**Delivery multirotor drone with cargo box**

**Who and why**
- For a city food-delivery operator. It flies meals from kitchens to unattended kiosks within 3 km.
- The operator owns the fleet, runs it all day and pays for every repair.
- Volume is 200 a year. This is a middle-priced professional machine: purchase cost matters, but so do downtime and spares.

**Load and flight**
- Carry 2.5 kg, cargo box included.
- The box takes a meal package of 210 x 200 x 160 mm, loaded and emptied without tools.
- Hover for 18 minutes fully loaded.
- Take-off mass at most 10.5 kg.
- Fly in rain.

**Kiosk and handling**
- At most 1.5 m wide, 1.6 m long and 0.5 m high, rotors included.
- All ground contact lies within 480 x 480 mm on a flat platform.
- Leave the box on the platform with nobody present. It may drop 30 mm at most.
- Accept a box that is offered up to 8 mm out of place.
- Staff restore a full energy store in under 30 seconds, without tools.

**Safety**
- Hold the box at three times its loaded weight with the power off.
- With one rotor dead at full load, land under control.
- If control is lost altogether, reach the ground at no more than 6 m/s.
- Staff can lock out the rotors while they load; the box must still attach.

**Repair**
- The depot replaces a bent leg or a damaged rotor arm with hand tools, without scrapping the body.

**Design reasoning**

**1. What the flight and the kiosk ask**

I plan for 9.5 kg at take-off: 7.0 kg of aircraft and a 2.5 kg loaded box. That is 93 N. Three load cases size the structure:
- Full thrust: 33 N at each rotor.
- Hard landing, assumed at 3 g: 280 N on one leg, or 140 N on one foot.
- Box at three times its weight: 75 N on the latch.

**2. Six rotors on a stretched hexagon**

Four rotors would be cheaper, but a quadrotor that loses one cannot keep both lift and attitude. Eight add two arms, motors and controllers to maintain. Six leave two balanced pairs after a failure.

The propellers are 430 mm across. The side motors stand 450 mm from the centre line, the others 288 mm out and 486 mm fore and aft. Neighbours are at least 512 mm apart, which leaves at least 80 mm between tips. A regular hexagon with that gap would be 1,454 mm wide, close to the limit; this one is 1,330 mm wide and about 1,410 mm long.

Each motor leans 10 degrees about its arm. In hover this gives 15.8 N x sin 10 x 0.45 m = 1.2 N m of yaw at a side rotor, three times the rotor's own torque, for 1.5% of the lift. The side motors hang under their arms, so a satellite aerial can stand on each side arm inside the rotor's circle. The front two hang as well; the rear two stand on top.

**3. Eighteen minutes from one pack**

- Each rotor gives 15.8 N in hover. Ideal power is 106 W a rotor; at 55% overall efficiency, six need about 1,150 W. The electronics add some 16 W.
- Twenty-four 21700 cells, 12S2P, hold 43.2 V x 10 Ah = 432 Wh. Using 80% would give 346 / 1,166 = 17.8 minutes, so the flight controller may use 85%: 367 / 1,166 = 18.9 minutes.
- A third parallel row adds 0.94 kg and brings take-off mass to 10.4 kg, which leaves too little for its larger case. Propellers of 380 mm raise the power to about 1,300 W and cut the time to 17 minutes. Both lose.

**4. Torque at each rotor**

| Case | Needed | Available |
|---|---|---|
| Hover | 192 W x 80% / 389 rad/s = 0.39 N m | 0.5 N m continuous |
| One rotor dead, four carrying | 0.39 x 1.5 = 0.59 N m | 1.0 N m for seconds |
| Full thrust, 33 N | 0.39 x 33 / 15.8 = 0.82 N m | 1.0 N m for seconds |

A 5010 outrunner of 170 rpm/V drives each propeller directly. Two 695 bearings carry a hardened 5 mm shaft. The controller sits in the aluminium pod behind the motor, its transistors pressed through a thermal pad onto a plinth, so the pod is the heat sink.

The propellers are moulded in PA6-GF30. At the hub's edge, half of 33 N acting 135 mm out gives about 60 MPa in an aerofoil 22 mm wide and 4.5 mm thick, with a modulus of some 36 mm3. Hover gives half that. Fatigue in forward flight must be tested.

**5. Arms that come off whole**

The tubes are 22 x 0.8 mm in 7075-T6. On a long arm, 33 N x 427 mm at the root's mouth gives 52 MPa. On a side arm, a one-leg landing gives 280 N x 80 mm, or 82 MPa. With 140 N on one foot, 28 N m of twist joins the bending and makes about 98 MPa. Carbon tubes would save about 0.16 kg; the mass limit doesn't need it, and aluminium bears cross bolts and pins well in drilled holes.

Each tube is bonded and cross-bolted in a milled root. The root lies between two 3 mm hub plates, placed by two pips and held by eight M3 screws. Power and signal plugs end at the hub, so a whole arm is exchanged without soldering.

**6. A box between the legs**

A winch could lower the box from the air, but the kiosk has a platform and a winch adds a cord to snag. The aircraft lands and lets go.

The box is 300 x 234 x 231 mm and hangs 26 mm above the ground. The hub is too narrow for legs that straddle it, so they hang from the side arms, 352 mm apart. Each is a 20 mm tube on a 16 mm skid with two feet. One cross bolt releases a leg. With 140 N on one foot, the skid tube sees 140 x 173 mm = 24 N m, or 175 MPa; 7075-T6 yields at about 500 MPa.

The box is card: lid and floor are glued and carry the load, and a creased door in the rear wall passes the meal.

**7. A latch that needs no power**

Two hooks at 70 mm fore and aft catch slots in the lid. Their seats lie slightly inboard of the pivots, so the load pulls them shut, as do two springs. One servo moves both through a crank and two links. Locked, each crank arm is in line with its link and the crank rests on a stop, so the servo carries nothing in flight. Opening against both springs takes 2 x 7.5 N x 9 mm = 0.14 N m. The hanging box adds some 13 N a link at a friction of 0.4, or 0.24 N m; the servo is rated at 0.65 N m.

Two pointed pegs, 24 mm thick with 3 mm tips, enter the lid before the hooks and centre it. One switch reports the lock, another the box.

**8. Battery, recovery and rain**

- The battery slides out to the rear on rails. A spring bolt in its handle drops into the tray, and the hand on the handle lifts it. The connector floats 1.5 mm and has guide pins.
- A 3 m2 parachute sits ahead of the battery. Its bridle runs to two M5 eye bolts in the upper plate; opening at 10 g puts about 470 N on each.
- One closed foam gasket surrounds the opening over the boards. The nose intake has a water trap, air leaves through downward louvres, and the boards made for this aircraft must be varnished, which the model doesn't show yet.

**9. Wiring**

Each arm carries two 16 AWG power wires and a signal pair inside its tube. The side arms also carry the aerial's wires. The battery leads are 8 AWG for 27 A in hover and an estimated 75 A for seconds. Each arm has a 15 A fuse. A latching stop button cuts all motor signals but leaves the servo live. With two wires a break would look like a release, so the button has a changeover contact and three: one feeds it, one is live when it is pressed, one when it is released. If neither is live, a wire is broken; the flight controller then keeps the motors off on the ground, but flies on in the air.

**10. Making 200 a year**

- Hub plates, parachute shelf, links: laser-cut; the shelf is bent.
- Tubes: sawn; arm and leg tubes are then drilled in jigs.
- Roots, pods, latch frame, crank, hooks: milled.
- Motor bases, bells and shafts: turned.
- Propellers, caps, body shells, hood, cradle, battery case: injection moulded; the caps and shells have draft and thin walls. Caps and propellers repeat; the large shells need the finish and low mass.
- Ears, nose, hatch, tray, bulkhead, leg fittings: sintered PA12. Their hollows and undercuts would need costly moulds for one to four per aircraft.
- Box: card, cut and creased.
- Bought: motor sets, bearings, cells, servo, cameras, radar, computer, parachute, aerials.

**11. Assembly and service**

1. Build each motor, then the arm around its tube; fit motor and controller.
2. Screw the latch to the lower plate, lay in the arms, connect the power board.
3. Close with the upper plate; fit the pod caps.
4. Add belly, cradle, camera bar and legs, then the deck.
5. Fit avionics, bulkhead, tray, parachute and hood.
6. Fit propellers, battery and box.

**12. Check against the brief**

- Payload 2.5 kg: met in thrust; 195 N of lift against 93 N.
- Meal package: met; the doorway is 240 x 186 mm and the box 232 mm deep inside. A thumb tab opens the door without tools.
- 18 minutes, 3 km radius: not shown. A new pack gives 367 / 1,166 = 18.9 minutes, but only 17.8 at 52% efficiency, which must be measured on a thrust stand. Out and back needs 5.3 m/s; the power for that, and for wind, is to be worked out. Using 85% instead of 80% costs reserve and cell life. Eighteen minutes take 350 Wh, and 350 / 0.85 = 412 Wh, so a pack that has lost 5% of its capacity misses them. This stays open: it needs larger cells, or the buyer must agree to retire packs there.
- Take-off mass: 9.5 kg planned against 10.5 kg; not shown until pieces and wires are summed.
- Size: met, 1.33 x 1.41 x 0.445 m of 1.5 x 1.6 x 0.5 m.
- Ground contact: met, 371 x 421 mm of 480 x 480 mm.
- Unattended release: the drop is met, 26 mm of 30; opening under the hanging load is to be tested.
- Box 8 mm out of place: met; the pegs find 10 mm.
- Box held unpowered at 75 N: to be tested.
- One rotor dead: to be tested. Four motors exceed their continuous rating, so it must land at once. How long they bear 0.59 N m must be calculated; if the descent takes longer, they must be larger.
- Descent at 6 m/s: to be tested; 5.3 to 5.8 m/s for drag coefficients of 1.8 to 1.5.
- Rain: to be tested. The box is painted card, which softens when wet; it needs a water-repellent coating.
- Battery in 30 seconds: no tools; time to be tested.
- Rotor lock-out: met; the pressed button cuts all motor signals, and if its wire is broken the flight controller sees neither contact live and keeps the motors off on the ground. A broken wire cannot stop the motors in flight, but a short from the feed to the pressed contact can; in flight the controller must ignore that while the released contact is live, which isn't in the model yet.
- Repair: met for whole arms and legs. An arm needs the hood, everything on the deck, the cradle, the camera bar, both body shells and the upper plate off; a motor alone needs soldering. Downtime, and wear in all-day use, are still to be estimated.
- Cost: not costed. Nine injection moulds weigh on 200 aircraft and must be quoted before release.

Other weak spots: at take-off the legs pass the released box, 231 mm high, with 13 mm a side, so the flight controller must climb the first 0.25 m straight up; whether it holds that line in wind is to be calculated and tested. If not, the legs must stand wider. Staff reach the battery between rear propeller tips about 139 mm apart. A start would cut their hands, so the flight controller must (neither rule is programmed yet) hold the motors off after each power-up, and after each landing except at a kiosk, until the stop button, which also lies among the propellers, has been pressed and released and staff have then called for the start from clear of them. A broken leg shoulder is bonded to its arm and takes the arm with it.

design.py (build123d, millimetres) builds the pieces and their assembly, and ends with product, the parts list, where each made piece names the folder of its shop programs. Its other words: bodies: what moves as one, the first standing still; joins: how the copies of a body hold; joints: a tree, each at 0 in the pose drawn; after: joints that move first; holds_by: the pair that keeps a setting, or hand, or load; stops: copies that meet at the end of a range; loops: pins that close a linkage; followers: pushed along until they touch; springs: their two ends; cables: drawn only; order: each copy with the way it comes from, and how far; show: about six seconds of the product at work; comes_out: pulls right out; flexes: a piece that bends as the hinge; bends: pressed aside as the other moves; limbs: a latch, tab or flap that bends as part of its piece; carries: the load of its use; yearly: how many are made in a year; spec: the ratings, loads, sizes and flows of such a product; drives: what moves each axis; tools: tool points with their payload; balances: it walks, flies, swims or balances; harnesses: wires and cables with their ends, holds and runs, cut to length. Part 1 of 4:

FILE: design.py
"""Six-rotor food-delivery drone with its carton. The nose points to -y; the feet stand on z = 0."""

import functools
import math
from bisect import bisect
from itertools import accumulate

from build123d import *


# ---- Layout. Heights of hub pieces count from the plane of the arms.
HUB_Z = 295
SIDE_REACH, LONG_REACH = 450, 515  # along the arm to its motor
LONG_BEARING, LONG_ORIGIN = 56, 59  # the long arms meet the centre line this far from the middle
SIDE_ROOT, LONG_ROOT = 52, 44  # where the root fittings begin
MOTOR_LEAN = 10  # about the arm, so that thrust helps the rotor's torque in yaw
# bearing, y of the arm's origin, spin from above (1: counter-clockwise), motor hangs, heading of the blades
ARMS = [(0, 0, 1, True, -30), (LONG_BEARING, LONG_ORIGIN, -1, False, -20), (180 - LONG_BEARING, LONG_ORIGIN, 1, False, 0),
        (180, 0, -1, True, 10), (180 + LONG_BEARING, -LONG_ORIGIN, 1, True, 20), (-LONG_BEARING, -LONG_ORIGIN, -1, True, -55)]

# ---- Holes and fits
M2_CLEAR, M25_CLEAR, M3_CLEAR, M5_CLEAR, BOARD_HOLE, PILOT_22 = 2.4, 2.7, 3.4, 5.3, 3.2, 1.7
BOLT_HOLE, GLUE_GAP, PRINT_GAP, LEAD_IN = 3.2, 0.15, 0.2, 0.5

ARM_D, TUBE_WALL = 22, 0.8
ARM_BORE = ARM_D - 2 * TUBE_WALL
ROOT_L, ROOT_W, ROOT_H, ROOT_WAIST, ROOT_WAIST_L, ROOT_R = 44, 36, 26, 25, 28, 4.5
SOCKET_DEPTH, ROOT_WAY, ROOT_TAP, ROOT_DRILL = 40, 19, 7.5, 9.5
ROOT_SCREWS = [(x, y) for x in (4, 40) for y in (-14.5, 14.5)]
ROOT_PIPS, PIP_D, PIP_H, PIP_HOLE = [(4, 0), (40, 0)], 3.8, 2.5, 4  # they place the root on the lower plate
SLEEVE_L, SLEEVE_BORE, LEG_SLEEVE_BORE = 26, 18, 16  # anti-crush sleeves under the cross bolts
TUBE_START = ROOT_L - SOCKET_DEPTH
SLEEVE_BOLT = ROOT_L / 2 - TUBE_START

# ---- Pods: the origin lies where arm and motor axes cross, +z toward the motor
POD_D, POD_H, POD_WALL, POD_FLOOR = 54, 24, 1.5, 2.5
NECK_W, NECK_START, NECK_END, SPIGOT_L, NECK_BLEND = 24, 27.5, 32, 28, 6.5
POD_PIN, POD_PIN_D, POD_PIN_L = 47, 3, 24  # spring pin that sets the lean and backs up the glue
LOBE_R, LOBE_BLEND, ESC_SEAT = 3.2, 4.2, 6
CAP_SCREWS, ESC_SCREWS = [(16.4, 16.4), (-16.4, -16.4)], [(-14.8, 14.8), (14.8, -14.8)]
PLINTH, PLINTH_Z, PAD_T = (11, 30), 7.9, 1  # the controller's six transistors press a thermal pad on this plinth
TAIL_POCKET_D, TAIL_POCKET_DEPTH, PHASE_WAY, SEAL_SQUEEZE = 8.5, 2, 11, 0.55  # in the floor: room for the shaft's clip, hole for the phase seal
CAP_H, CAP_PAD, CAP_TAP, CAP_DRILL = 8, 2, 5.5, 7.5
CAP_LIP_D, CAP_REBATE, CAP_GASKET_T = 50.7, 0.7, 1  # the cap seats on the pod's lobes and squeezes its gasket by 30 %
CAP_DRAINS, DRAIN_D = [(-19, 0), (19, 0)], 2  # in the caps that face the ground
ESC_D, ESC_FLATS, BOARD_T, ESC_SIGNAL = 48, 39, 1.6, (-12, 9)
ESC_POWER, ESC_POWER_HOLE = [(-15.5, -2.2), (-15.5, 2.2)], 1.8
PHASE_PITCH, PHASE_HOLE, PHASE_LEAD, SEAL_PITCH, ESC_NOTCH = 4.2, 1.4, 2.3, 3.2, (15.5, 14)  # the leads pass the board in a notch

# ---- 5010 outrunner, from its mounting face
MOTOR_PCD, PROP_PITCH, PROP_PILOT = 25, 12, 4  # standard faces: 4 x M3 on 25, 2 x M3 at 12 round a 4 mm pilot
BASE_D, BASE_T, STEM_D, STEM_H, STEM_COLLAR, BASE_VENT, BASE_VENT_AT = 52, 4.5, 17, 18, 20, 12, 18.5
BEARING_BORE, BEARING_D, BEARING_W, BEARING_RING, BEARING_LOW, BEARING_LIP = 5, 13, 4, 7.6, 0.5, 10.5  # 695
WAVE_D, WAVE_BORE, WAVE_T, WAVE_H = 12.6, 10, 0.2, 0.8  # wave washer: it preloads the pair with 15 N while the outer rings' retaining compound sets
BEARING_SHOULDERS = (BEARING_LOW + BEARING_W + WAVE_H, STEM_H - BEARING_W)
STATOR_D, STATOR_H, STATOR_Z, SLOTS, POLES, AIR_GAP = 50, 10, 7.5, 24, 28, 0.3
BELL_D, YOKE_BORE, YOKE_Z, BELL_RECESS, BELL_UNDER, BELL_STEP, BELL_TOP = 56, 54, 6, 50, 19.8, 21, 22
BELL_HUB, BELL_NOSE, PROP_SEAT, BELL_VENT, BELL_VENT_AT, GRUB_Z = 18, 7.4, 26, 13, 18, 24
SHAFT_TAIL, SHAFT_TOP, CLIP_GROOVE, CLIP_T = -1.5, 30, 3.2, 0.6
SHAFT_PRESS, JOURNAL_PRESS, DOWEL_PRESS, HOUSING_PLAY = 0.02, 0.005, 0.02, 0.02  # the shaft is hardened and ground; only the inner rings are tight
MOTOR_SCREWS = [(MOTOR_PCD / 2 * math.cos(math.radians(a)), MOTOR_PCD / 2 * math.sin(math.radians(a))) for a in (45, 135, 225, 315)]
ESC_PHASES = [(7.5, k * PHASE_PITCH) for k in (-1, 0, 1)]
SEAL_HOLES = [(0, k * SEAL_PITCH) for k in (1, 0, -1)]
PROP_SCREWS = [(-PROP_PITCH / 2, 0), (PROP_PITCH / 2, 0)]

# ---- Propeller 17 x 7.2 in, 17 N at 3850 rpm and 33 N at 5400: radius, chord, blade angle, thickness
BLADE = [(9.5, 21, 0, 4.5), (20, 24, 8, 4.5), (32, 30, 16, 4.2), (48, 37, 22, 3.8), (68, 42, 23, 3.6), (92, 43, 17.5, 3.3), (118, 41, 14, 2.9),
         (144, 37, 11.5, 2.5), (168, 32, 10, 2.1), (188, 26, 9, 1.8), (204, 19, 8, 1.5), (215, 9, 7.5, 1.2)]
PROP_HUB_D, PROP_HUB_T, PROP_PLATE_D, PROP_PLATE_T, BLADE_LAND, BLADE_CAMBER = 30, 5, 21, 2, 0.8, 0.04

# ---- Hub: right halves of the outlines, from nose to tail
PLATE_T = 3
PLATE_OUTLINE = [(38, -178), (66, -124), (66, -40), (98, -20), (98, 20), (66, 40), (66, 124), (30, 156)]
SHELL_OUTLINE = [(44, -187), (72, -126), (72, -44), (104, -24), (104, 24), (72, 44), (72, 127), (33, 163)]
SHELL_H, SHELL_KNEE, SHELL_BEVEL, SHELL_WALL, SHELL_BOSS = 20, 13, 6, 1.5, 6.5
COLLAR_D, COLLAR_BORE, COLLAR_END = 26, 22.6, 122
PLATE_TOP = ROOT_H / 2 + PLATE_T
BAY_OUTLINE = [(14, -175), (14, -159), (38, -159), (54, -124), (58.5, -102), (58.5, -56), (50, -46), (50, -27)]  # opening under the hood
LATCH_WINDOW = (102, 194)
CRADLE_SCREWS = [(x, y) for x in (-58, 58) for y in (-60, 60)]
TRAY_SCREWS = [(x, y) for x in (-59, 59) for y in (30, 84)]
BULKHEAD_SCREWS = [(-56, -35), (56, -35)]
DECK_SCREWS, TRAY_TAIL_SCREW = [(-22, -166), (22, -166)], (0, 121)
BAR_SCREWS, TAIL_SCREW = [(-17, -158), (17, -158)], (0, 126)
LATCH_SCREWS = [(x, y) for x in (-13, 13) for y in (-58, 58)]
POWER_POSTS = [(x, y) for x in (-29, 29) for y in (-47, 47)]
SHELF_POSTS = [(-54, -97), (-44, -62), (54, -97), (44, -62)]
NOSE_WAY, NOSE_WAY_D, GROMMET_D, GROMMET_BORE = (0, -167), 12, 16, 8  # cable way to the camera bar
# windows in the plates: x, y, width, length
LOWER_WINDOWS = [(16, 1, 50, 68), (45, 51, 14, 62), (-45, 51, 14, 62), (45, -58, 14, 44), (-45, -52, 14, 56), (-30, 0, 30, 34),
                 (0, 80, 56, 26), (0, -80, 56, 26), (0, -135, 36, 30), (74, 0, 24, 24), (-74, 0, 24, 24)]
UPPER_WINDOWS = [(0, -41, 100, 30), (0, 6, 92, 44), (0, 61, 96, 46), (0, 139, 40, 20), (0, 103, 20, 20), (0, -75, 40, 24), (74, 0, 24, 24), (-74, 0, 24, 24)]

# ---- Hood: y, half width, top, fullness of the arch
HOOD_FOOT, HOOD_WALL, GASKET_T = 21, 1.6, 1.5
RIM_GAP = HOOD_FOOT - SHELL_H  # the foam is squeezed by a third
GASKET_W, NOSE_SILL = 1.8, 1.5  # the foam runs all round: under the nose's sill, the hood's rim and the bulkhead
HOOD = [(-180, 36, 132, 3.6), (-166, 39, 136, 3.6), (-148, 49, 141, 3.7), (-126, 61, 145, 4.2), (-102, 66, 146, 5), (-56, 66, 143, 5.8), (-22, 66, 138, 6)]
# x, y, z and heading of the heads: two screws a side go into lugs of the deck, one into the bulkhead
HOOD_SCREWS = [(37.42, -172.5, 27, -6), (65.86, -94, 27, 0), (65.53, -66, 39, 0)]
DECK_LUG_INSET, LUG_X, LUG_T = 4.3, 61, 5
SWEEP_Y, SWEEP_Z = -84, 56  # the rim sweeps up from this y to this height at the tail
CHEEK = [(-20, 10), (-20, 140), (-31, 140), (-31, 90), (-38, 76), (-71, 44), (-71, 10)]  # side view of the bulkhead's braces
NOSE_T, PANEL_W, PANEL_H, PANEL_Z, PANEL_R, PANEL_PROUD = 4, 52, 88, 69, 22, 3
EAR_Y, EAR_WALL, BEZEL_T = -168, 1.5, 2
EAR = [(EAR_Y, [(26, 54), (40, 54), (66, 106), (66, 118), (26, 118)]), (-135, [(26, 56), (46, 56), (66, 102), (64, 121), (26, 124)]),
       (-84, [(26, 70), (48, 70), (57, 98), (51, 118), (26, 122)])]
BEZEL = [(39.5, 60), (41, 60), (64.5, 106.5), (64.5, 116.5), (39.5, 116.5)]
EYE_X, EYE_Z, EYE_SIZE, EYE_L, EYE_LENS = 52, 107, 12, 7, 9
EYE_WAY, EYE_WAY_NORMAL, EYE_WAY_D = (49.5, -137, 103), (0.85, -0.45, 0.28), 16
CHUTE_Y, CHUTE_D, CHUTE_H, CHUTE_LID = -95, 100, 90, 8  # 0.7 litre for a 3 m2 canopy: 9.5 kg sink at 5.3 m/s
HATCH_D, HATCH_LAP, HATCH_T, HATCH_GAP, HATCH_POST = 102, 6, 1.2, 1, 15.5  # the hatch laps over its hole, on a foam seal
BRIDLE_EYES, BRIDLE_D = [(-50, -77), (50, -77)], 4  # the bridle takes the opening shock straight to the upper plate
RING_COLLAR, RING_COLLAR_H, RING_D, RING_WIRE, RING_RISE, RING_SHANK = 12, 4.5, 14, 4, 11.5, 11  # M5 eye bolts
TRAP_Z, TRAP_DEPTH, TRAP_WALL, TRAP_WINDOW, TRAP_WINDOW_Z = 84, 10, 1.2, (32, 16), 100  # water trap behind the intake
LOUVRE, LOUVRE_PITCH, LOUVRES, LOUVRE_Z = (48, 2), 6, 9, 64

# ---- Avionics under the hood
POWER_SIZE, POST_H, DAMPER_H, POST_STUD = (68, 124), 6, 8, 6
FC_SIZE, FC_Y = (64, 40), -78
FC_POSTS = [(s * x, FC_Y + y) for s in (-1, 1) for x, y in ((21, -16), (28, 16))]
COMPUTER_SIZE, COMPUTER_Y, COMPUTER_FOOT = (72, 44, 20), -128, 2
COMPUTER_SCREWS = [(x, -153) for x in (-30, 30)] + [(0, -102.5)]
SHELF_POST_H, SHELF_T, SHELF_BEND, SHELF_FRONT, SHELF_FLANGE, SHELF_TONGUE = 25, 2, 2, -158, 27, 36
SHELF_Z = PLATE_TOP + SHELF_POST_H
CHUTE_TOP = SHELF_Z + SHELF_T + CHUTE_H
CHUTE_SCREWS = [(x, CHUTE_Y + y) for x, y in ((-43, -5), (43, -5), (-15, 40), (15, 40))]
RADAR_SIZE, RADAR_Z, RADAR_SCREWS = (38, 9, 34), 62, (-12, 12)
RANGE_Y, RANGE_SIZE, RANGE_SCREWS, RANGE_WINDOW = 143, (26, 18, 12), (-16, 16), (22, 12)
AERIAL_FOIL, AERIAL_FOIL_AT = (14, 0.4, 44), (38, 70)
# sockets on the power board: reference, x, y of the mouth, heading
ARM_OUTLETS = [("J1", 34, 0, 0), ("J2", 14, 62, 90), ("J3", -14, 62, 90), ("J4", -34, 0, 180), ("J5", -14, -62, 270), ("J6", 14, -62, 270)]
ARM_SIGNALS = [("J11", 34, -15, 0), ("J12", 27, 62, 90), ("J13", -27, 62, 90), ("J14", -34, -15, 180), ("J15", -27, -62, 270), ("J16", 27, -62, 270)]
HUB_SOCKETS = {"J17": (34, 30, 0), "J18": (-34, 32, 180), "J19": (0, 62, 90)}
RISER_Y, RISER_X, LEAD_PITCH, LEAD_HOLE, SUPPLY_AT = -33, 21, 10, 4.5, (0, -48)  # leads that rise from the power board
BUS_PINS = ["+5V", "+6V", "GND", "GND", "M1", "M2", "M3", "M4", "M5", "M6", "SERVO", "VSENSE"]
SENSOR_PINS = ["LOCK", "CARTON", "RANGE", "GPS1_TX", "GPS1_RX", "GPS4_TX", "GPS4_RX", "GND"]
FC_TAIL_X = 13
# upright sockets on the flight controller: name, x, y, turn, pins
FC_SOCKETS = {"J3": ("Computer", 27, -7.5, 90, ["LINK_TX", "LINK_RX", "GND"]), "J4": ("Parachute", -27, 5, 270, ["+5V", "FIRE", "CUT", "READY", "GND"]),
              "J5": ("Battery", 27, 8.4, 90, ["SCL", "SDA"]), "J6": ("Radar", -27, -7.5, 270, ["+5V", "RADAR", "GND"]), "J7": ("Stop", 27, 0.75, 90, ["STOP_FEED", "STOP", "STOP_FREE"])}

# ---- Camera bar under the nose
BAR_SIZE, BAR_Y, BAR_WALL, BAR_LID, BAR_NECK, BAR_TAIL = (126, 32, 22), -203, 1.5, 2, 46, -150
LENS_X, LENS_D, LENS_HOOD, LENS_HOOD_H = (-49, 0, 49), 16, 26, 9
BAR_LID_SCREWS = [(x, BAR_Y + y) for x in (-25, 25) for y in (-12.5, 12.5)]
DOWN_CAMERA = (116, 18, 15)
BAR_TOP = -SHELL_H - BAR_LID

# ---- Battery and its tray
BATTERY_Y, BLOCK, BLOCK_GAP = 54, (46, 70, 76), 0.6
TRAY_FLOOR, TRAY_T, TRAY_HALF, RAIL_HALF, RAIL_T, RAIL_PLAY, BULKHEAD_T = 4.5, 2.5, 55, 52.5, 2, 0.4, 3
FLARE_Y, FLARE_UP, FLARE_OUT, RAMP = (92, 116), 8, 4, [(46, 141), (30, 156)]  # the lips' mouths flare, and the tail is a ramp
HANDLE, HANDLE_W, HANDLE_BAR, GRIP_T, HANDLE_PLATE, BOLT_CASE = (46, 96), 14, 8, 11, (44, 76, 1.5), (19, 8.5)
BOLT_W, BOLT_T, BOLT_PLAY, BOLT_REACH, BOLT_TRAVEL, TRIGGER_L, TRIGGER_T = 14, 6, 0.3, 6, 5, 30, 4
BOLT_SPRING_Z, BOLT_SPRING_L, BOLT_SPRING_D, BOLT_SPRING_WIRE, BOLT_LUG = 20, 24, 5.6, 0.7, 6
TRIGGER_Z = HANDLE[1] - HANDLE_BAR - BOLT_TRAVEL - TRIGGER_T
PACK_NOSE, PACK_WALL = -75.7, 1.5
PACK = [(0, 99.6, -74.3, 74.3), (80, 97.6, -73.3, 73.3), (88, 93, -73.2, 71), (94, 83, -73.1, 66), (97, 68, -73, 59)]  # z, width, front, rear
PACK_Z = SHELL_H + TRAY_FLOOR + RAIL_T
BMS_SIZE, BMS_PAD_X, CARRIER_H = (44, 140), 15.5, 6.5
BMS_SCREWS = [(-18.5, -66), (18.5, -66), (0, 43), (0, -40)]
SOCKET_SIZE, GUIDE_X, GUIDE_D, GUIDE_L = (30, 12, 8), 11.5, 3.2, 11
BLADES = [(s * x, *size) for s in (-1, 1) for x, size in ((6.5, (1.2, 6.5, 6)), (3.3, (0.6, 4.5, 3)), (1.1, (0.6, 4.5, 3)))]  # x, thickness, length, height
PLUG_SCREWS, PLUG_BOSS, PLUG_FLOAT, PLUG_FRONT, TERMINAL_X, LUG_PALM = (-23, 23), 4, 1.5, -38, 8, 1
BUSH_D, BUSH_L, PLUG_GASKET = 11, 4, (44, 18, 4)
SOCKET_Z = PACK_Z + BLOCK[2] + CARRIER_H + BOARD_T + SOCKET_SIZE[2] / 2
SOCKET_TAILS, TAIL_HOLE = [(10, -61), (-10, -61)], 3.5
BLOCKS = [(-1, 1), (-1, -1), (1, -1), (1, 1)]  # in series, from minus to plus
BLOCK_LEAD, BLOCK_LEAD_X, BLOCK_LEAD_Z = 17, 14, 87.3
THERMISTORS, THERMISTOR_SIZE, THERMISTOR_LEGS = [(-18, 25.3), (-18, -25.3), (18, 25.3)], (8, 3.5, 1.5), 2.5  # stuck on the cell blocks, under the board
# 12 mm panel buttons in the bulkhead's wings: power to starboard, stop to port
BUTTON_AT, BUTTON_PANEL, BUTTON_THREAD, BUTTON_HEAD, BUTTON_D, BUTTON_TRAVEL, BUTTON_DEPTH, BUTTON_TAB = (66, -46.5, 31), 5, 12, 14, 9, 1.5, 18, 5

# ---- Cargo latch
CRADLE_TOP, CRADLE_RIM, CRADLE_H = (146, 214), (178, 238), 18
PEG_X, PEG_D, PEG_TIP, PEG_SHANK, PEG_L = 58, 24, 3, 6, 21  # the pointed pegs find a carton that is offered 10 off
FRAME_T, FRAME_DEPTH, FRAME_HALF, FRAME_END = 2, 19.5, 20, 95
SERVO_Z, SERVO_X, CRANK_R, CRANK_T, CRANK_END, LATCH_TRAVEL = -24.5, 11.9, 9, 4, 3.5, 65
HOOK_Y, HOOK_Z, HOOK_ARM, HOOK_W, HOOK_PLAY, CLEVIS_T = 70, -22, 10, 8, 0.2, 4.8
HOOK_NOSE, HOOK_TIP = 7, [(6.5, -23.5), (6.5, -22.5)]  # the nose presses the lock switch
# The toe's ramp draws up a lid that lies 3 low; its seat is inboard of the pivot, so the load pulls the hook shut
HOOK = [(-3.5, 2.8), (-3.5, -2), (-10, -10), (-10, -25), (1, -25), *HOOK_TIP, (-0.5, -19.2), (-4.8, -19.2), (-4.8, -14), (HOOK_NOSE, -14), (HOOK_NOSE, -7), (2.4, 2.8)]
LINK_T, LINK_W, PIN_D, LINK_SHOULDER, SPRING_SHOULDER = 1.5, 8, 4, 2, 6
ANCHOR_Y, ANCHOR_POST, SPRING_D, SPRING_WIRE = 90, (6, 8), 5.8, 0.6
SPRING_L = ANCHOR_Y - HOOK_Y + PIN_D  # inside its loops, which go round the far sides of two shoulders
DEAD_CENTRE = math.atan2(SERVO_Z - HOOK_Z + HOOK_ARM, HOOK_Y)  # locked, each arm of the crank lies in line with its link
LINK_L = math.hypot(HOOK_Y, SERVO_Z - HOOK_Z + HOOK_ARM) - CRANK_R
CRANK_PINS = [(s * CRANK_R * math.cos(DEAD_CENTRE), -CRANK_R * math.sin(DEAD_CENTRE)) for s in (-1, 1)]
SERVO_CASE, SERVO_UP, SERVO_DOWN, SERVO_AXIS, SERVO_EARS, SERVO_EAR_T = (40.4, 20), 10, 26.7, 10.1, 54.5, 2.5
SERVO_HOLES, SPLINE_D, SPLINE_ROOT, SPLINE_TEETH, SPLINE_TOP = [(x, y) for x in (-34.85, 14.65) for y in (-5, 5)], 5.9, 5.3, 25, 15.4  # standard servo, 25T
SWITCH_L, SWITCH_T, SWITCH_PITCH, SWITCH_BELOW, PLUNGER_X = 12.8, 5.8, 6.5, 1.5, -1.5
# From a switch's holes: the face of its case, its plunger as pressed, and how much further that stands when free
LOCK_SWITCH, CARTON_SWITCH = (5, 5.2, 0.7), (8.5, 10, 2)  # the carton's trips 0.5 in, so its lid may lie 1.5 high or low
LOCK_SWITCH_X, LOCK_SWITCH_Z, CARTON_SWITCH_AT, SERVO_POST = -5, -29.5, (-20, 46), 6
SWITCH_POST, SWITCH_HOLE, NUT_PLATE = 5, 3, (12, 5, 3)  # the wide holes let each switch be set by 0.5 either way

# ---- Legs
LEG_X, LEG_D, SKID_D, SKID_Z, SKID_HALF = 176, 20, 16, 46, 201
SHOULDER_D, SHOULDER_START, SHOULDER_END, SHOULDER_DROP, SHOULDER_BOLT = 30, 105, 188, 52, 116
LEG_TOP, LEG_FOOT, LEG_SOCKET, FITTING_WALL, TEE_L, TEE_H = 16, 10, 26, 2, 56, 38
LEG_L = HUB_Z - LEG_TOP - SKID_Z - LEG_FOOT
SHOULDER_BOLTS = [(SHOULDER_BOLT, 0), (LEG_X, -LEG_TOP - SLEEVE_BOLT)]  # x and z: through the arm, through the leg
FOOT_D, FOOT_H, FOOT_PAD, FOOT_SOCKET, SKID_INSET = 24, 61, 6, 30, 6

# ---- Satellite aerials on the side arms
AERIAL_X, AERIAL_Z, AERIAL_BASE, AERIAL_BASE_T, AERIAL_D, AERIAL_H, AERIAL_SCREW = 400, 24, 38, 3, 26, 39, 15.8
MOUNT_D, MOUNT_START, MOUNT_END, AERIAL_WAY, AERIAL_WAY_D = 28, -22, 16, -14, 6

CARTON_W, CARTON_D, CARTON_H, CARTON_BEVEL, CARD_T, CREASE_R, GLUE_FLAP = 300, 234, 231, 17, 1, 2, 16
CORNER_R, SEAM_GAP = 2, 0.6
CARTON_TOP = HUB_Z - SHELL_H - CRADLE_H
DOUBLER, LID_SLOT, LID_SLOT_END, SEAM_STRIP = (160, 224, 2), (14, 23), HOOK_Y - 3, (30, 190)
# The meal goes in and out by a door in the rear wall, which carries no load
DOORWAY_W, DOOR_SILL, DOOR_HEAD, DOOR_LAP, DOOR_CREASE = 240, 18, 204, 8, 16
TONGUE_W, TONGUE_L, TONGUE_Z, BARB_ANGLE, THUMB_TAB = 40, 32, 197, 14, (14, 12)

BASE = (Align.CENTER, Align.CENTER, Align.MIN)
HANG = (Align.CENTER, Align.CENTER, Align.MAX)


# ---------------------------------------------------------------- outlines and lofts

def section(x, y0, y1, z0, z1, n, mid, slope, side):
    """The outline across X at x: y0 to y1 wide at height mid, z0 to z1 high. n: 2 an ellipse, 3 full, 6 nearly square; (above, below) if they differ. Both halves lean in from mid by slope, the draft."""
    y, half, edges = (y0 + y1) / 2, (y1 - y0) / 2, []
    for high, power in zip((z1 - mid, z0 - mid), n if isinstance(n, tuple) else (n, n)):
        if abs(high) < 1e-6:
            edges.append(Edge.make_line((x, y1, mid), (x, y0, mid)))
            continue
        lean = min(slope * abs(high), 0.6 * half)
        turns = [k * math.pi / 400 for k in range(401)]
        rise = [abs(math.sin(t)) ** (2 / power) if 0 < k < 400 else 0 for k, t in enumerate(turns)]
        fine = [Vector(x, y + (half - lean * r) * math.copysign(abs(math.cos(t)) ** (2 / power), math.cos(t)), mid + high * r) for t, r in zip(turns, rise)]
        run = [0, *accumulate((b - a).length for a, b in zip(fine, fine[1:]))]
        spots = [(bisect(run, s := run[-1] * k / 12) - 1, s) for k in range(1, 12)]
        points = [fine[0], *(fine[i] + (fine[i + 1] - fine[i]) * ((s - run[i]) / (run[i + 1] - run[i])) for i, s in spots), fine[-1]]
        ways = [Vector(0, -lean, way * high).normalized() * (run[-1] / 12) for way in (1, -1)]
        edges.append(Edge.make_spline(points, ways, parameters=list(range(13)), scale=False))
    return Wire([edges[side < 0], Edge.make_line((x, y0, mid), (x, y1, mid))] if side else edges)


def even(rows):
    """Rows at even steps, on curves that pass through the given ones and never overshoot them: a loft through uneven sections bulges."""
    flat = [(*r[:5], *(r[5] if isinstance(r[5], tuple) else (r[5], r[5])), r[6]) for r in rows]
    steps = [math.hypot(b[0] - a[0], max(abs(v - u) for u, v in zip(a[1:5], b[1:5]))) for a, b in zip(flat, flat[1:])]
    rates = [[(v - u) / h for u, v in zip(a, b)] for a, b, h in zip(flat, flat[1:], steps)]
    slopes = [rates[0], *([2 * p * q / (p + q) if p * q > 0 else 0 for p, q in zip(a, b)] for a, b in zip(rates, rates[1:])), rates[-1]]
    out, count = [], min(max(round(sum(steps) / 15), 20), 40)
    for i in range(count):
        s, k = i * sum(steps) / (count - 1), 0
        while k < len(steps) - 1 and s > steps[k]:
            s, k = s - steps[k], k + 1
        t, h = s / steps[k], steps[k]
        r = [(1 + 2 * t) * (1 - t) ** 2 * a + t * (1 - t) ** 2 * h * p + t * t * (3 - 2 * t) * b + t * t * (t - 1) * h * q for a, b, p, q in zip(flat[k], flat[k + 1], slopes[k], slopes[k + 1])]
        out.append((*r[:5], (r[5], r[6]), r[7]))
    return out


def hood_sections(wall=0.0, past=0.0, below=0.0):
    """The hood's arches from nose to tail, a wall inside its skin; they may run past both ends and below the rim."""
    rows = []
    for k, (y, half, top, full) in enumerate(HOOD):
        a, b = HOOD[max(k - 1, 0)], HOOD[min(k + 1, len(HOOD) - 1)]
        half, top = (v - wall * math.hypot(1, (b[i] - a[i]) / (b[0] - a[0])) for i, v in ((1, half), (2, top)))
        rows.append((y + past * ((k == len(HOOD) - 1) - (k == 0)), -half, half, HOOD_FOOT - below, top, full, HOOD_FOOT - below))
    return [Rot(0, 0, 90) * section(*r[:3], r[6], *r[4:], math.tan(math.radians(1.5)), 1) for r in even(rows)]


@functools.cache
def hood_body(wall=0.0, past=0.0, below=0.0):
    return Solid.make_loft(hood_sections(wall, past, below))


def both_sides(half):
    return half + [(-x, y) for x, y in reversed(half)]


def inset(points, by):
    """The corners of a counter-clockwise polygon whose sides have moved inward."""
    corners = []
    for a, b, c in zip(points[-1:] + points, points, points[1:] + points[:1]):
        u, v = (Vector(b) - Vector(a)).normalized(), (Vector(c) - Vector(b)).normalized()
        corners.append(tuple(Vector(b) + Vector(-u.Y - v.Y, u.X + v.X) * (by / (1 + u.dot(v))))[:2])
    return corners


def outline(points, radius=0):
    with BuildSketch() as sketch:
        Polygon(*points, align=None)
        if radius:
            fillet(sketch.vertices(), radius)
    face = sketch.sketch.face()
    return face if face.normal_at().Z > 0 else -face


def panel(width, length, radius, at=(0, 0, 0)):
    with BuildSketch() as sketch:
        RectangleRounded(width, length, radius)
    return Pos(*at) * sketch.sketch.face()


def lathe_section(points):
    """Half a section (radius, z), to be revolved about z."""
    return Plane.XZ * outline(points)


def facing(at, way):
    """A place whose z points that way."""
    return Location(Plane(at, z_dir=way))


def tapped_hole(size, tap_drill, thread, depth):
    """The room of a blind tapped hole that goes down from z = 0."""
    with BuildPart() as hole:
        revolve(lathe_section([(0, 0), (size / 2, 0), (size / 2, -thread), (tap_drill / 2, -thread), (tap_drill / 2, -depth), (0, -depth - 0.3 * tap_drill)]))
    return hole.part


def spline_outline(play=0.0):
    turns = [(math.pi * k / SPLINE_TEETH, ((SPLINE_ROOT if k % 2 else SPLINE_D) + play) / 2) for k in range(2 * SPLINE_TEETH)]
    return [(r * math.cos(a), r * math.sin(a)) for a, r in turns]


# ---------------------------------------------------------------- frames of the arms

def is_side(k):
    return ARMS[k][1] == 0


def arm_frame(k):
    """In the hub's frame, x outward along the arm."""
    return Pos(0, ARMS[k][1], 0) * Rot(0, 0, ARMS[k][0])


def root_frame(k):
    return arm_frame(k) * Pos(SIDE_ROOT if is_side(k) else LONG_ROOT, 0, 0)


def pod_frame(k):
    _, _, spin, hangs, _ = ARMS[k]
    return arm_frame(k) * Pos(SIDE_REACH if is_side(k) else LONG_REACH, 0, 0) * Rot(spin * MOTOR_LEAN + 180 * hangs, 0, 0)


def arm_signal_pins(k):
    return [f"M{k + 1}", "GND"] + ["+5V", f"GPS{k + 1}_TX", f"GPS{k + 1}_RX", "GND"] * is_side(k)


def root_places(points):
    return [tuple((root_frame(k) * Pos(x, y, 0)).position)[:2] for k in range(len(ARMS)) for x, y in points]


# ---------------------------------------------------------------- arms

def root_outline():
    with BuildSketch() as sketch:
        RectangleRounded(ROOT_L, ROOT_W, 3)
        with Locations((0, ROOT_WAIST / 2 + 10), (0, -ROOT_WAIST / 2 - 10)):
            RectangleRounded(ROOT_WAIST_L, 20, ROOT_R, mode=Mode.SUBTRACT)
    return Pos(ROOT_L / 2, 0) * sketch.sketch.face()


def make_arm_root():
    socket = (ARM_D + GLUE_GAP) / 2
    with BuildPart() as root:
        extrude(root_outline(), ROOT_H / 2, both=True)
        revolve(outline([(0, 0), (ROOT_L, 0), (ROOT_L, socket + LEAD_IN), (ROOT_L - LEAD_IN, socket), (TUBE_START, socket),
                         (TUBE_START, ROOT_WAY / 2), (0, ROOT_WAY / 2)]), Axis.X, mode=Mode.SUBTRACT)
        with Locations(*[(x, y, -ROOT_H / 2) for x, y in ROOT_PIPS]):
            Cylinder(PIP_D / 2, PIP_H, align=HANG)
        chamfer(root.edges().group_by(Axis.Z)[0], LEAD_IN)
        thread = tapped_hole(3, 2.5, ROOT_TAP, ROOT_DRILL)
        with Locations(*[facing((x, y, s * ROOT_H / 2), (0, 0, s)) for x, y in ROOT_SCREWS for s in (1, -1)]):
            add(thread, mode=Mode.SUBTRACT)
        with Locations(facing((ROOT_L / 2, 0, 0), (0, 1, 0))):
            Hole(BOLT_HOLE / 2)
    return root.part


def make_sleeve(tube, bore):
    with BuildPart() as sleeve:
        Cylinder((tube - GLUE_GAP) / 2 - TUBE_WALL, SLEEVE_L, align=BASE)
        chamfer(sleeve.edges().sort_by(Axis.Z)[-1], LEAD_IN)
        Hole(bore / 2)
        with Locations(facing((0, 0, SLEEVE_BOLT), (0, 1, 0))):
            Hole(BOLT_HOLE / 2)
    return sleeve.part


def arm_tube_sizes(side, spin):
    """From and to along the arm, and each cross hole's place, lean and size."""
    start, reach = (SIDE_ROOT, SIDE_REACH) if side else (LONG_ROOT, LONG_REACH)
    holes = [(start + ROOT_L / 2, 0, BOLT_HOLE), (reach - POD_PIN, spin * MOTOR_LEAN, POD_PIN_D)] + [(SHOULDER_BOLT, 0, BOLT_HOLE)] * side
    return start + TUBE_START, reach - NECK_END, holes


def make_arm_tube(side, spin):
    start, end, holes = arm_tube_sizes(side, spin)
    with BuildPart() as tube:
        with BuildSketch(Plane.YZ.offset(start)):
            Circle(ARM_D / 2)
            Circle(ARM_BORE / 2, mode=Mode.SUBTRACT)
        extrude(amount=end - start)
        for x, lean, size in holes:
            with Locations(Location((x, 0, 0), (90 + lean, 0, 0))):
                Hole(size / 2)
        if side:
            with Locations((AERIAL_X + AERIAL_WAY, 0, 0)):
                Cylinder(AERIAL_WAY_D / 2, ARM_D, align=BASE, mode=Mode.SUBTRACT)
    return tube.part


def pod_outline(reach):
    with BuildSketch() as sketch:
        Circle(POD_D / 2)
        Rectangle(NECK_END + SPIGOT_L, NECK_W, align=(Align.MAX, Align.CENTER))
        fillet(sketch.vertices().filter_by_position(Axis.X, -POD_D / 2, -1), NECK_BLEND)
        Rectangle(2 * reach, 2 * POD_D, mode=Mode.INTERSECT)
    return sketch.sketch.face()


def pod_pocket(lobes):
    """The pod's room, less a blended lobe round each of these screws."""
    room = POD_D / 2 - POD_WALL
    with BuildSketch() as sketch:
        Circle(room)
        for x, y in lobes:
            SlotCenterPoint((1.5 * x, 1.5 * y), (x, y), 2 * LOBE_R, mode=Mode.SUBTRACT)
        offset(amount=-LOBE_BLEND)
        offset(amount=LOBE_BLEND)
    return sketch.sketch.face()


def make_motor_pod():
    spigot, tip = (ARM_BORE - GLUE_GAP) / 2, -NECK_END - SPIGOT_L
    with BuildPart() as pod:
        extrude(pod_outline(NECK_START), POD_H / 2, both=True)
        revolve(outline([(tip, 0), (-NECK_START, 0), (-NECK_START, ARM_D / 2 + 0.5), (-NECK_END, ARM_D / 2 + 0.5), (-NECK_END, spigot),
                         (tip + LEAD_IN, spigot), (tip, spigot - LEAD_IN)]), Axis.X)
        extrude(Pos(0, 0, -POD_H / 2) * pod_pocket(CAP_SCREWS), POD_H / 2 + ESC_SEAT, dir=(0, 0, 1), mode=Mode.SUBTRACT)
        extrude(Pos(0, 0, ESC_SEAT) * pod_pocket(CAP_SCREWS + ESC_SCREWS), POD_H / 2 - POD_FLOOR - ESC_SEAT, dir=(0, 0, 1), mode=Mode.SUBTRACT)
        with BuildSketch(Plane.YZ.offset(tip)):
            Circle(SLEEVE_BORE / 2)
        extrude(amount=SPIGOT_L + 9, mode=Mode.SUBTRACT)
        with Locations(facing((-POD_PIN, 0, 0), (0, 1, 0))):
            Hole(POD_PIN_D / 2)
        extrude(panel(*PLINTH, 2, (0, 0, PLINTH_Z)), POD_H / 2 - PLINTH_Z)
        with Locations((0, 0, POD_H / 2)):
            Hole(TAIL_POCKET_D / 2, TAIL_POCKET_DEPTH)
        with Locations((BASE_VENT_AT, 0)):
            Hole(PHASE_WAY / 2)
        with Locations(*MOTOR_SCREWS):
            Hole(BOLT_HOLE / 2)
        with Locations(*ESC_SCREWS):
            Hole(2.5 / 2)
        thread = tapped_hole(2.5, 2.05, CAP_TAP, CAP_DRILL)
        with Locations(*[facing((x, y, -POD_H / 2), (0, 0, -1)) for x, y in CAP_SCREWS]):
            add(thread, mode=Mode.SUBTRACT)
    return pod.part


def cap_body(wall=0.0):
    """The cap's dome, scalloped for its two screws; with a wall, the room under it."""
    radius, height = POD_D / 2 - 2 * wall, CAP_H - wall
    with BuildPart() as dome:
        Cone(radius, radius - 0.2 - 0.5 * wall, height, align=BASE)
        fillet(dome.edges().sort_by(Axis.Z)[-1], 5 - wall)
        for x, y in CAP_SCREWS:
            with BuildSketch(Plane.XY.offset(0 if wall else CAP_PAD)):
                SlotCenterPoint((1.5 * x, 1.5 * y), (x, y), 5.4 + 2 * wall)
            extrude(amount=CAP_H, taper=-2, mode=Mode.SUBTRACT)
    return dome.part


def make_pod_cap(drained=False):
    with BuildPart() as cap:
        add(cap_body())
        add(cap_body(SHELL_WALL), mode=Mode.SUBTRACT)
        add(make_ring(POD_D + 1, CAP_LIP_D, CAP_REBATE), mode=Mode.SUBTRACT)  # rebate for the gasket
        with BuildSketch():  # lip that centres it in the pod
            Circle(CAP_LIP_D / 2)
            Circle(CAP_LIP_D / 2 - 1.2, mode=Mode.SUBTRACT)
            Rectangle(2 * POD_D, 20, rotation=45, mode=Mode.SUBTRACT)
        extrude(amount=-1.5)
        with Locations(*CAP_SCREWS):
            Hole(M25_CLEAR / 2)
        if drained:
            with Locations(*CAP_DRAINS):
                Hole(DRAIN_D / 2)
    return cap.part


def make_cap_gasket():
    return make_ring(POD_D, CAP_LIP_D, CAP_GASKET_T)


def make_phase_seal():
    """It fills the motor's vent and the pod's hole under it, and grips the three leads. z = 0 is the motor's mounting face."""
    vent, floor = BASE_VENT / 2, PHASE_WAY / 2
    with BuildPart() as seal:
        revolve(lathe_section([(0, -POD_FLOOR), (floor - 0.2, -POD_FLOOR), (floor + SEAL_SQUEEZE, 1.3 - POD_FLOOR), (vent + 0.1, 0), (vent - 0.1, BASE_T), (0, BASE_T)]))
        with Locations(*SEAL_HOLES):
            Hole(PHASE_LEAD / 2)
    return seal.part


def make_motor_controller():
    with BuildPart() as board:
        with BuildSketch() as blank:
            Circle(ESC_D / 2)
            Rectangle(ESC_FLATS, 2 * ESC_D, rotation=-45, mode=Mode.INTERSECT)
            with Locations((ESC_NOTCH[0], 0)):
                RectangleRounded(ESC_D, ESC_NOTCH[1], 2, align=(Align.MIN, Align.CENTER), mode=Mode.SUBTRACT)
            fillet(blank.vertices().sort_by(Axis.X)[-2:], 1)
            with Locations(*[(x, -y) for x, y in ESC_SCREWS]):  # turned over in the pod: its top faces the cap
                Circle(M25_CLEAR / 2, mode=Mode.SUBTRACT)
        extrude(amount=BOARD_T)
        for places, size in ((ESC_POWER, ESC_POWER_HOLE), (ESC_PHASES, PHASE_HOLE)):
            with Locations(*places):
                Hole(size / 2)
    return board.part


def make_thermal_pad():
    with BuildPart() as pad:
        extrude(panel(PLINTH[0] - 3, PLINTH[1] - 1, 1), PAD_T)
    return pad.part


# ---------------------------------------------------------------- motors and propellers

def motor_base_profile():
    """The outside, from the stem's end to the mounting face."""
    stem = STEM_D / 2 - 0.02
    return [(stem - LEAD_IN, STEM_H), (stem, STEM_H - LEAD_IN), (stem, STATOR_Z), (STEM_COLLAR / 2, STATOR_Z), (STEM_COLLAR / 2, BASE_T),
            (BASE_D / 2 - LEAD_IN, BASE_T), (BASE_D / 2, BASE_T - LEAD_IN), (BASE_D / 2, 0)]


def bearing_pocket(depth):
    """From its mouth to the shoulder; depths count inward."""
    seat = (BEARING_D + HOUSING_PLAY) / 2
    return [(seat + 0.3, 0), (seat, 0.3), (seat, depth), (BEARING_LIP / 2, depth)]


def make_motor_base():
    lower, upper = BEARING_SHOULDERS
    with BuildPart() as base:
        revolve(lathe_section(motor_base_profile() + bearing_pocket(lower) + [(r, STEM_H - z) for r, z in reversed(bearing_pocket(STEM_H - upper))]))
        with PolarLocations(BASE_VENT_AT, 4):
            Hole(BASE_VENT / 2)
        with Locations(*MOTOR_SCREWS):
            Hole(3 / 2)
    return base.part


def bell_top_profile():
    return [(BELL_HUB / 2 - 0.3, PROP_SEAT), (BELL_HUB / 2, PROP_SEAT - 0.3), (BELL_HUB / 2, BELL_TOP), (BELL_D / 2 - 0.4, BELL_TOP), (BELL_D / 2, BELL_TOP - 0.4)]


def bell_skirt_profile():
    """The land that centres the magnet ring."""
    land = YOKE_BORE / 2 - 0.02
    return [(land - 0.3, STEM_H), (land, STEM_H + 0.3), (land, BELL_STEP), (BELL_D / 2, BELL_STEP)]


def make_motor_bell():
    # Bell with magnet ring, and each propeller, are balanced to G6.3; the spots of putty are left out
    with BuildPart() as bell:
        revolve(lathe_section([(0, PROP_SEAT)] + bell_top_profile() + bell_skirt_profile()[::-1] + [(0, STEM_H)]))
        with Locations((0, 0, STEM_H)):
            add(make_ring(BELL_RECESS, BELL_NOSE, BELL_UNDER - STEM_H), mode=Mode.SUBTRACT)  # room for the coils
        with Locations(facing((0, 0, STEM_H), (0, 0, -1))):
            CounterSinkHole(BEARING_BORE / 2, BEARING_BORE / 2 + 0.3, counter_sink_angle=90)
        with PolarLocations(BELL_VENT_AT, 6, start_angle=30):
            Hole(BELL_VENT / 2)
        with Locations(*PROP_SCREWS):
            Hole(3 / 2)
        with Locations(facing((0, 0, GRUB_Z), (0, 1, 0))):
            Cylinder(2 / 2, BELL_HUB, align=BASE, mode=Mode.SUBTRACT)
    return bell.part


def shaft_nose_profile(stock=0.0):
    """The full section runs through the bell; the pilot above it only centres the propeller."""
    pilot, seat = PROP_PILOT / 2 - 0.03, (BEARING_BORE + SHAFT_PRESS) / 2 + stock
    return [(pilot - 0.4, SHAFT_TOP), (pilot, SHAFT_TOP - 0.4), (pilot, PROP_SEAT - 0.2), (seat, PROP_SEAT - 0.2 - seat + pilot), (seat, STEM_H)]


def make_motor_shaft():
    journal, groove = (BEARING_BORE + JOURNAL_PRESS) / 2, BEARING_LOW - CLIP_T - 0.05
    tail = [(journal, STEM_H), (journal, BEARING_LOW), (CLIP_GROOVE / 2, BEARING_LOW), (CLIP_GROOVE / 2, groove), (journal, groove),
            (journal, SHAFT_TAIL + 0.3), (journal - 0.3, SHAFT_TAIL), (0, SHAFT_TAIL)]
    with BuildPart() as shaft:
        revolve(lathe_section([(0, SHAFT_TOP)] + shaft_nose_profile() + tail))
    return shaft.part


def make_ring(outside, bore, height, edge=0.0):
    with BuildPart() as ring:
        Cylinder(outside / 2, height, align=BASE)
        Hole(bore / 2)
        if edge:
            chamfer(ring.edges().filter_by(GeomType.CIRCLE), edge)
    return ring.part


def make_wave_washer():
    wave, turns = (WAVE_H - WAVE_T) / 2, [math.radians(10 * k) for k in range(36)]
    rims = [Edge.make_spline([(d / 2 * math.cos(a), d / 2 * math.sin(a), wave + wave * math.cos(3 * a)) for a in turns], periodic=True) for d in (WAVE_BORE, WAVE_D)]
    with BuildPart() as washer:
        extrude(Face.make_surface_from_curves(*rims), WAVE_T, dir=(0, 0, 1))
    return washer.part


def make_stator():
    with BuildPart() as stator:
        with BuildSketch():
            Circle(STATOR_D / 2)
            Circle(STATOR_D / 2 - 1, mode=Mode.SUBTRACT)
            with PolarLocations(STATOR_D / 2, SLOTS, start_angle=180 / SLOTS):
                Rectangle(4, 1.4, mode=Mode.SUBTRACT)
            with PolarLocations(18.5, SLOTS):
                Rectangle(11.6, 1.8)
            Circle(13.5)
            Circle(STEM_D / 2, mode=Mode.SUBTRACT)
        extrude(amount=STATOR_H)
        chamfer(stator.edges().filter_by(GeomType.CIRCLE).group_by(SortBy.RADIUS)[0], LEAD_IN)
        with Locations((0, 0, STATOR_H / 2)), PolarLocations(19.3, SLOTS):
            Box(8.4, 3.6, STATOR_H + 3.6)  # coils
    return stator.part


def make_magnet_ring():
    with BuildPart() as ring:
        with Locations((0, 0, YOKE_Z)):
            add(make_ring(BELL_D, YOKE_BORE, BELL_STEP - YOKE_Z, 0.25))
        with BuildSketch(Plane.XY.offset(STATOR_Z)):
            with PolarLocations(STATOR_D / 2 + AIR_GAP, POLES):
                Rectangle(2, 4.6, align=(Align.MIN, Align.CENTER))
        extrude(amount=STATOR_H)
    return ring.part


def blade_section(radius, chord, angle, thickness, spin):
    """An aerofoil across the blade, with a narrow land at both edges, where the mould parts."""
    slope, sides = math.tan(math.radians(angle)), []
    for side in (1, -1):
        points = []
        for t, full in ((0, 0), (0.08, 0.55), (0.3, 1), (0.55, 0.85), (0.8, 0.43), (1, 0)):
            ahead = (0.45 - t) * chord
            camber = 4 * t * (1 - t) * BLADE_CAMBER * chord * min(angle / 6, 1)
            points.append((radius, spin * ahead, ahead * slope + camber + side * (BLADE_LAND + full * (thickness - BLADE_LAND)) / 2))
        sides.append(points)
    upper, lower = sides
    return Wire([Edge.make_spline(upper), Edge.make_line(upper[-1], lower[-1]), Edge.make_spline(lower[::-1]), Edge.make_line(lower[0], upper[0])])


def blade_body(spin):
    return Solid.make_loft([blade_section(*row, spin) for row in BLADE])


def make_propeller(spin):
    blade = blade_body(spin)
    with BuildPart() as propeller:
        Cylinder(PROP_HUB_D / 2, PROP_HUB_T, rotation=(0, 0, 90))
        with PolarLocations(0, 2):
            add(blade)
        Hole(PROP_PILOT / 2 + 0.05)
        with Locations(*PROP_SCREWS):
            Hole(BOLT_HOLE / 2)
    return propeller.part


def make_propeller_plate():
    with BuildPart() as plate:
        Cylinder(PROP_PLATE_D / 2, PROP_PLATE_T, align=BASE)
        with Locations(*PROP_SCREWS):
            Hole(M3_CLEAR / 2)
    return plate.part


# ---------------------------------------------------------------- hub

def plate_taps(upper):
    """x, y and size of each tapped hole."""
    if upper:
        return [(x, y, 3) for x, y in TRAY_SCREWS + BULKHEAD_SCREWS + DECK_SCREWS + [TRAY_TAIL_SCREW] + FC_POSTS + SHELF_POSTS + COMPUTER_SCREWS]
    return [(x, y, 3) for x, y in CRADLE_SCREWS + BAR_SCREWS + LATCH_SCREWS + POWER_POSTS + [TAIL_SCREW]] + [(x, RANGE_Y, 2.5) for x in RANGE_SCREWS]


def plate_blank(upper):
    with BuildSketch() as blank:
        add(outline(both_sides(PLATE_OUTLINE), 5))
        for x, y, width, length in UPPER_WINDOWS if upper else LOWER_WINDOWS + [(0, RANGE_Y, *RANGE_WINDOW)]:
            with Locations((x, y)):
                RectangleRounded(width, length, 4, mode=Mode.SUBTRACT)
        with Locations(NOSE_WAY):
            Circle(NOSE_WAY_D / 2, mode=Mode.SUBTRACT)
        with Locations(*root_places(ROOT_SCREWS)):
            Circle(BOLT_HOLE / 2, mode=Mode.SUBTRACT)
        with Locations(*(BRIDLE_EYES if upper else root_places(ROOT_PIPS))):
            Circle((M5_CLEAR if upper else PIP_HOLE) / 2, mode=Mode.SUBTRACT)
    return blank.sketch.face()


def make_hub_plate(upper):
    with BuildPart() as plate:
        extrude(plate_blank(upper), PLATE_T)
        for x, y, size in plate_taps(upper):
            with Locations((x, y)):
                Hole(size / 2)
    return plate.part


def shell_body(side, wall=0.0):
    """The upper (1) or lower (-1) half of the black body; with a wall, the room in it."""
    levels = [(0, wall), (SHELL_KNEE - 0.4 * wall, 0.4 + wall), (SHELL_H - wall, SHELL_BEVEL + 0.5 * wall)]
    with BuildPart() as half:
        loft([Pos(0, 0, side * z) * outline(inset(both_sides(SHELL_OUTLINE), by), 9) for z, by in levels], ruled=True)
        for k in range(len(ARMS)):
            if not wall and not is_side(k):
                with BuildSketch(Plane(arm_frame(k) * Plane.YZ.offset(COLLAR_END).location)):
                    Circle(COLLAR_D / 2 - 0.2)
                    Rectangle(COLLAR_D, COLLAR_D, align=(Align.CENTER, Align.MIN if side > 0 else Align.MAX), mode=Mode.INTERSECT)
                extrude(amount=-40)
    return half.part


def shell_half(side, skin, screws):
    with BuildPart() as shell:
        add(skin)
        add(shell_body(side, SHELL_WALL), mode=Mode.SUBTRACT)
        with Locations(*[root_frame(k) * Rot(0, 90, 0) * Rot(0, 0, 90 - 90 * side) for k in range(len(ARMS))]):
            Cylinder(COLLAR_BORE / 2, COLLAR_END, align=BASE, mode=Mode.SUBTRACT)
        with Locations(*[facing((x, y, side * PLATE_TOP), (0, 0, side)) for x, y in screws]):
            Cone(SHELL_BOSS / 2 - 0.1, SHELL_BOSS / 2, SHELL_H - PLATE_TOP - 1, align=BASE)
            Cone(M3_CLEAR / 2 + 0.1, M3_CLEAR / 2, SHELL_H - PLATE_TOP, align=BASE, mode=Mode.SUBTRACT)
    return shell.part


def hood_screw_places(rows=HOOD_SCREWS):
    """Under each head, with z pointing out."""
    return [facing((s * x, y, z), (s * math.cos(math.radians(turn)), math.sin(math.radians(turn)), 0)) for s in (-1, 1) for x, y, z, turn in rows]


def deck_skin():
    with BuildPart() as skin:
        add(shell_body(1))
        for x, y, z, turn in HOOD_SCREWS[:2]:
            for s in (-1, 1):
                lug = Pos(s * x, y, 0) * Rot(0, 0, s * turn) * Pos(-s * DECK_LUG_INSET, 0, 0)
                loft([lug * panel(LUG_T, 8, 1, (0, 0, SHELL_H)), lug * panel(LUG_T - 0.6, 7.4, 0.7, (0, 0, z + 4))])
    return skin.part


def deck_moulding():
    with BuildPart() as deck:
        add(shell_half(1, deck_skin(), TRAY_SCREWS + BULKHEAD_SCREWS + DECK_SCREWS + [TRAY_TAIL_SCREW]))
        extrude(outline(both_sides(BAY_OUTLINE), 3), SHELL_H, mode=Mode.SUBTRACT)
    return deck.part

def make_deck_shell():
    with BuildPart() as deck:
        add(deck_moulding())
        with Locations(*hood_screw_places(HOOD_SCREWS[:2])):
            Hole(PILOT_22 / 2, DECK_LUG_INSET + LUG_T)
    return deck.part


def make_belly_shell():
    with BuildPart() as belly:
        add(shell_half(-1, shell_body(-1), CRADLE_SCREWS + BAR_SCREWS + [TAIL_SCREW]))
        with BuildSketch():
            RectangleRounded(*LATCH_WINDOW, 10)
            with Locations((0, RANGE_Y)):
                RectangleRounded(*RANGE_WINDOW, 4)
            with Locations(NOSE_WAY):
                Circle(NOSE_WAY_D / 2)
        extrude(amount=-SHELL_H, mode=Mode.SUBTRACT)
    return belly.part


def cradle_skin():
    """A flared skirt that bears on the carton's lid. z = 0 is the rim."""
    with BuildPart() as skin:
        loft([panel(*CRADLE_RIM, 26), panel(*CRADLE_RIM, 26, (0, 0, 1.5)), panel(*CRADLE_TOP, 18, (0, 0, CRADLE_H))], ruled=True)
    return skin.part


def peg_body(wall=0.0):
    tip, waist = 1.5 * wall - PEG_L, PEG_D / 2 - wall
    with BuildPart() as peg:
        revolve(lathe_section([(0, tip), (PEG_TIP / 2, tip), (waist, wall / 2 - PEG_SHANK), (waist + 0.5, CRADLE_H), (0, CRADLE_H)]))
    return peg.part


def make_cargo_cradle():
    with BuildPart() as cradle:
        add(cradle_skin())
        loft([panel(*(v - 2 * SHELL_WALL for v in CRADLE_RIM), 24.5), panel(*(v - SHELL_WALL for v in CRADLE_TOP), 17, (0, 0, CRADLE_H - SHELL_WALL))], mode=Mode.SUBTRACT)
        extrude(panel(*LATCH_WINDOW, 10), CRADLE_H, mode=Mode.SUBTRACT)
        peg, hollow = peg_body(), peg_body(SHELL_WALL)
        with Locations((-PEG_X, 0), (PEG_X, 0)):
            add(peg)
            add(hollow, mode=Mode.SUBTRACT)
        with Locations(*CRADLE_SCREWS):
            Hole(M3_CLEAR / 2)
    return cradle.part


def make_board(size, holes, hole, leads=(), lead_hole=LEAD_HOLE):
    with BuildPart() as board:
        extrude(panel(*size, 2), BOARD_T)
        with Locations(*holes):
            Hole(hole / 2)
        for place in leads:
            with Locations(place):
                Hole(lead_hole / 2)
    return board.part


def make_power_board():
    return make_board(POWER_SIZE, POWER_POSTS, BOARD_HOLE, [(s * LEAD_PITCH / 2, RISER_Y) for s in (1, -1)])


def make_flight_controller():
    return make_board(FC_SIZE, [(x, y - FC_Y) for x, y in FC_POSTS], BOARD_HOLE)


def shelf_floor(front):
    """The level part of the shelf, with its tongue reaching to y = front, and a waist for the bridle."""
    (wide, ahead), (narrow, behind) = SHELF_POSTS[2:]
    eye_x, eye_y = BRIDLE_EYES[1]
    with BuildSketch() as floor:
        add(outline(both_sides([(SHELF_TONGUE / 2 + 8, ahead - 22), (wide + 5, ahead - 6), (wide + 5, ahead + 5), (eye_x - 6, eye_y),
                                (narrow + 6, behind + 3), (SHELF_TONGUE / 2, behind + 13)]), 4))
        with Locations((0, front)):
            Rectangle(SHELF_TONGUE, CHUTE_Y - front, align=(Align.CENTER, Align.MIN))
        with Locations((0, FC_Y - 4)):
            RectangleRounded(FC_SIZE[0], FC_SIZE[1] - 4, 10, mode=Mode.SUBTRACT)
        with Locations(*SHELF_POSTS, *CHUTE_SCREWS):
            Circle(M3_CLEAR / 2, mode=Mode.SUBTRACT)
    return floor.sketch.face()


def make_parachute_shelf():
    outer = SHELF_BEND + SHELF_T
    with BuildPart() as shelf:
        extrude(shelf_floor(SHELF_FRONT + outer), SHELF_T)
        with BuildSketch(Plane.YZ):  # the flange that carries the radar
            with Locations((SHELF_FRONT + outer, outer)):
                Circle(outer)
                Circle(SHELF_BEND, mode=Mode.SUBTRACT)
                Rectangle(outer, outer, align=Align.MAX, mode=Mode.INTERSECT)
            with Locations((SHELF_FRONT, outer)):
                Rectangle(SHELF_T, SHELF_FLANGE - outer, align=Align.MIN)
        extrude(amount=SHELF_TONGUE / 2, both=True)
        with Locations(*[facing((x, SHELF_FRONT, RADAR_Z - SHELF_Z), (0, 1, 0)) for x in RADAR_SCREWS]):
            Hole(M25_CLEAR / 2)
    return shelf.part


# ---------------------------------------------------------------- hood

def hatch_opening():
    with BuildPart() as plug:
        with Locations((0, CHUTE_Y, CHUTE_TOP - 3)):
            Cone(HATCH_D / 2 - 0.2, HATCH_D / 2 + 0.5, 20, align=BASE)
    return plug.part


def eye_ways():
    """Middle and outward normal of the holes for the camera cables."""
    return [(Vector(s * EYE_WAY[0], *EYE_WAY[1:]), Vector(s * EYE_WAY_NORMAL[0], *EYE_WAY_NORMAL[1:]).normalized()) for s in (-1, 1)]


def hood_sweep(play=0.0):
    """The wedge under the hood's upswept rim."""
    rise = (SWEEP_Z - HOOD_FOOT) / (HOOD[-1][0] - SWEEP_Y)
    with BuildPart() as wedge:
        extrude(Plane.YZ * outline([(SWEEP_Y - 4 / rise, HOOD_FOOT - 4 - play), (HOOD[-1][0] + 4, HOOD_FOOT - 4 - play), (HOOD[-1][0] + 4, SWEEP_Z + 4 * rise - play)]), 80, both=True)
    return wedge.part


def make_hood():
    with BuildPart() as hood:
        add(hood_body())
        add(hood_body(HOOD_WALL, 0.2, 1), mode=Mode.SUBTRACT)
        add(hatch_opening(), mode=Mode.SUBTRACT)
        add(hood_sweep(), mode=Mode.SUBTRACT)
        with Locations(*[facing(at, normal) for at, normal in eye_ways()]):
            Cylinder(EYE_WAY_D / 2, 16, mode=Mode.SUBTRACT)
        with Locations(*hood_screw_places()):
            Hole(M2_CLEAR / 2, 2 * HOOD_WALL)
    return hood.part


def make_parachute_hatch():
    """It is screwed to the canister's pop-off lid, and leaves with it."""
    rim = HATCH_D / 2 + HATCH_LAP
    with BuildPart() as hatch:
        with Locations((0, CHUTE_Y, CHUTE_TOP)):
            Cone(rim - 6, rim + 6, 40)
        with Locations((0, CHUTE_Y, CHUTE_TOP - 8)):
            Box(3 * rim, 3 * rim, 20, align=HANG, mode=Mode.SUBTRACT)
        add(hood_body(-HATCH_GAP), mode=Mode.SUBTRACT)
        with Locations((0, CHUTE_Y, CHUTE_TOP)):
            add(make_ring(60, 60 - 2 * HATCH_T, 18))
        add(hood_body(-HATCH_GAP - HATCH_T), mode=Mode.INTERSECT)
        with Locations((0, CHUTE_Y, CHUTE_TOP)):
            Cylinder(4.5, HATCH_POST, align=BASE)
            Hole(M3_CLEAR / 2)
    return hatch.part


def make_hatch_seal():
    with BuildPart() as seal:
        with Locations((0, CHUTE_Y, CHUTE_TOP - 8)):
            add(make_ring(HATCH_D + 8, HATCH_D + 2, 28))
        add(hood_body(), mode=Mode.SUBTRACT)
        add(hood_body(-GASKET_T), mode=Mode.INTERSECT)
    return seal.part
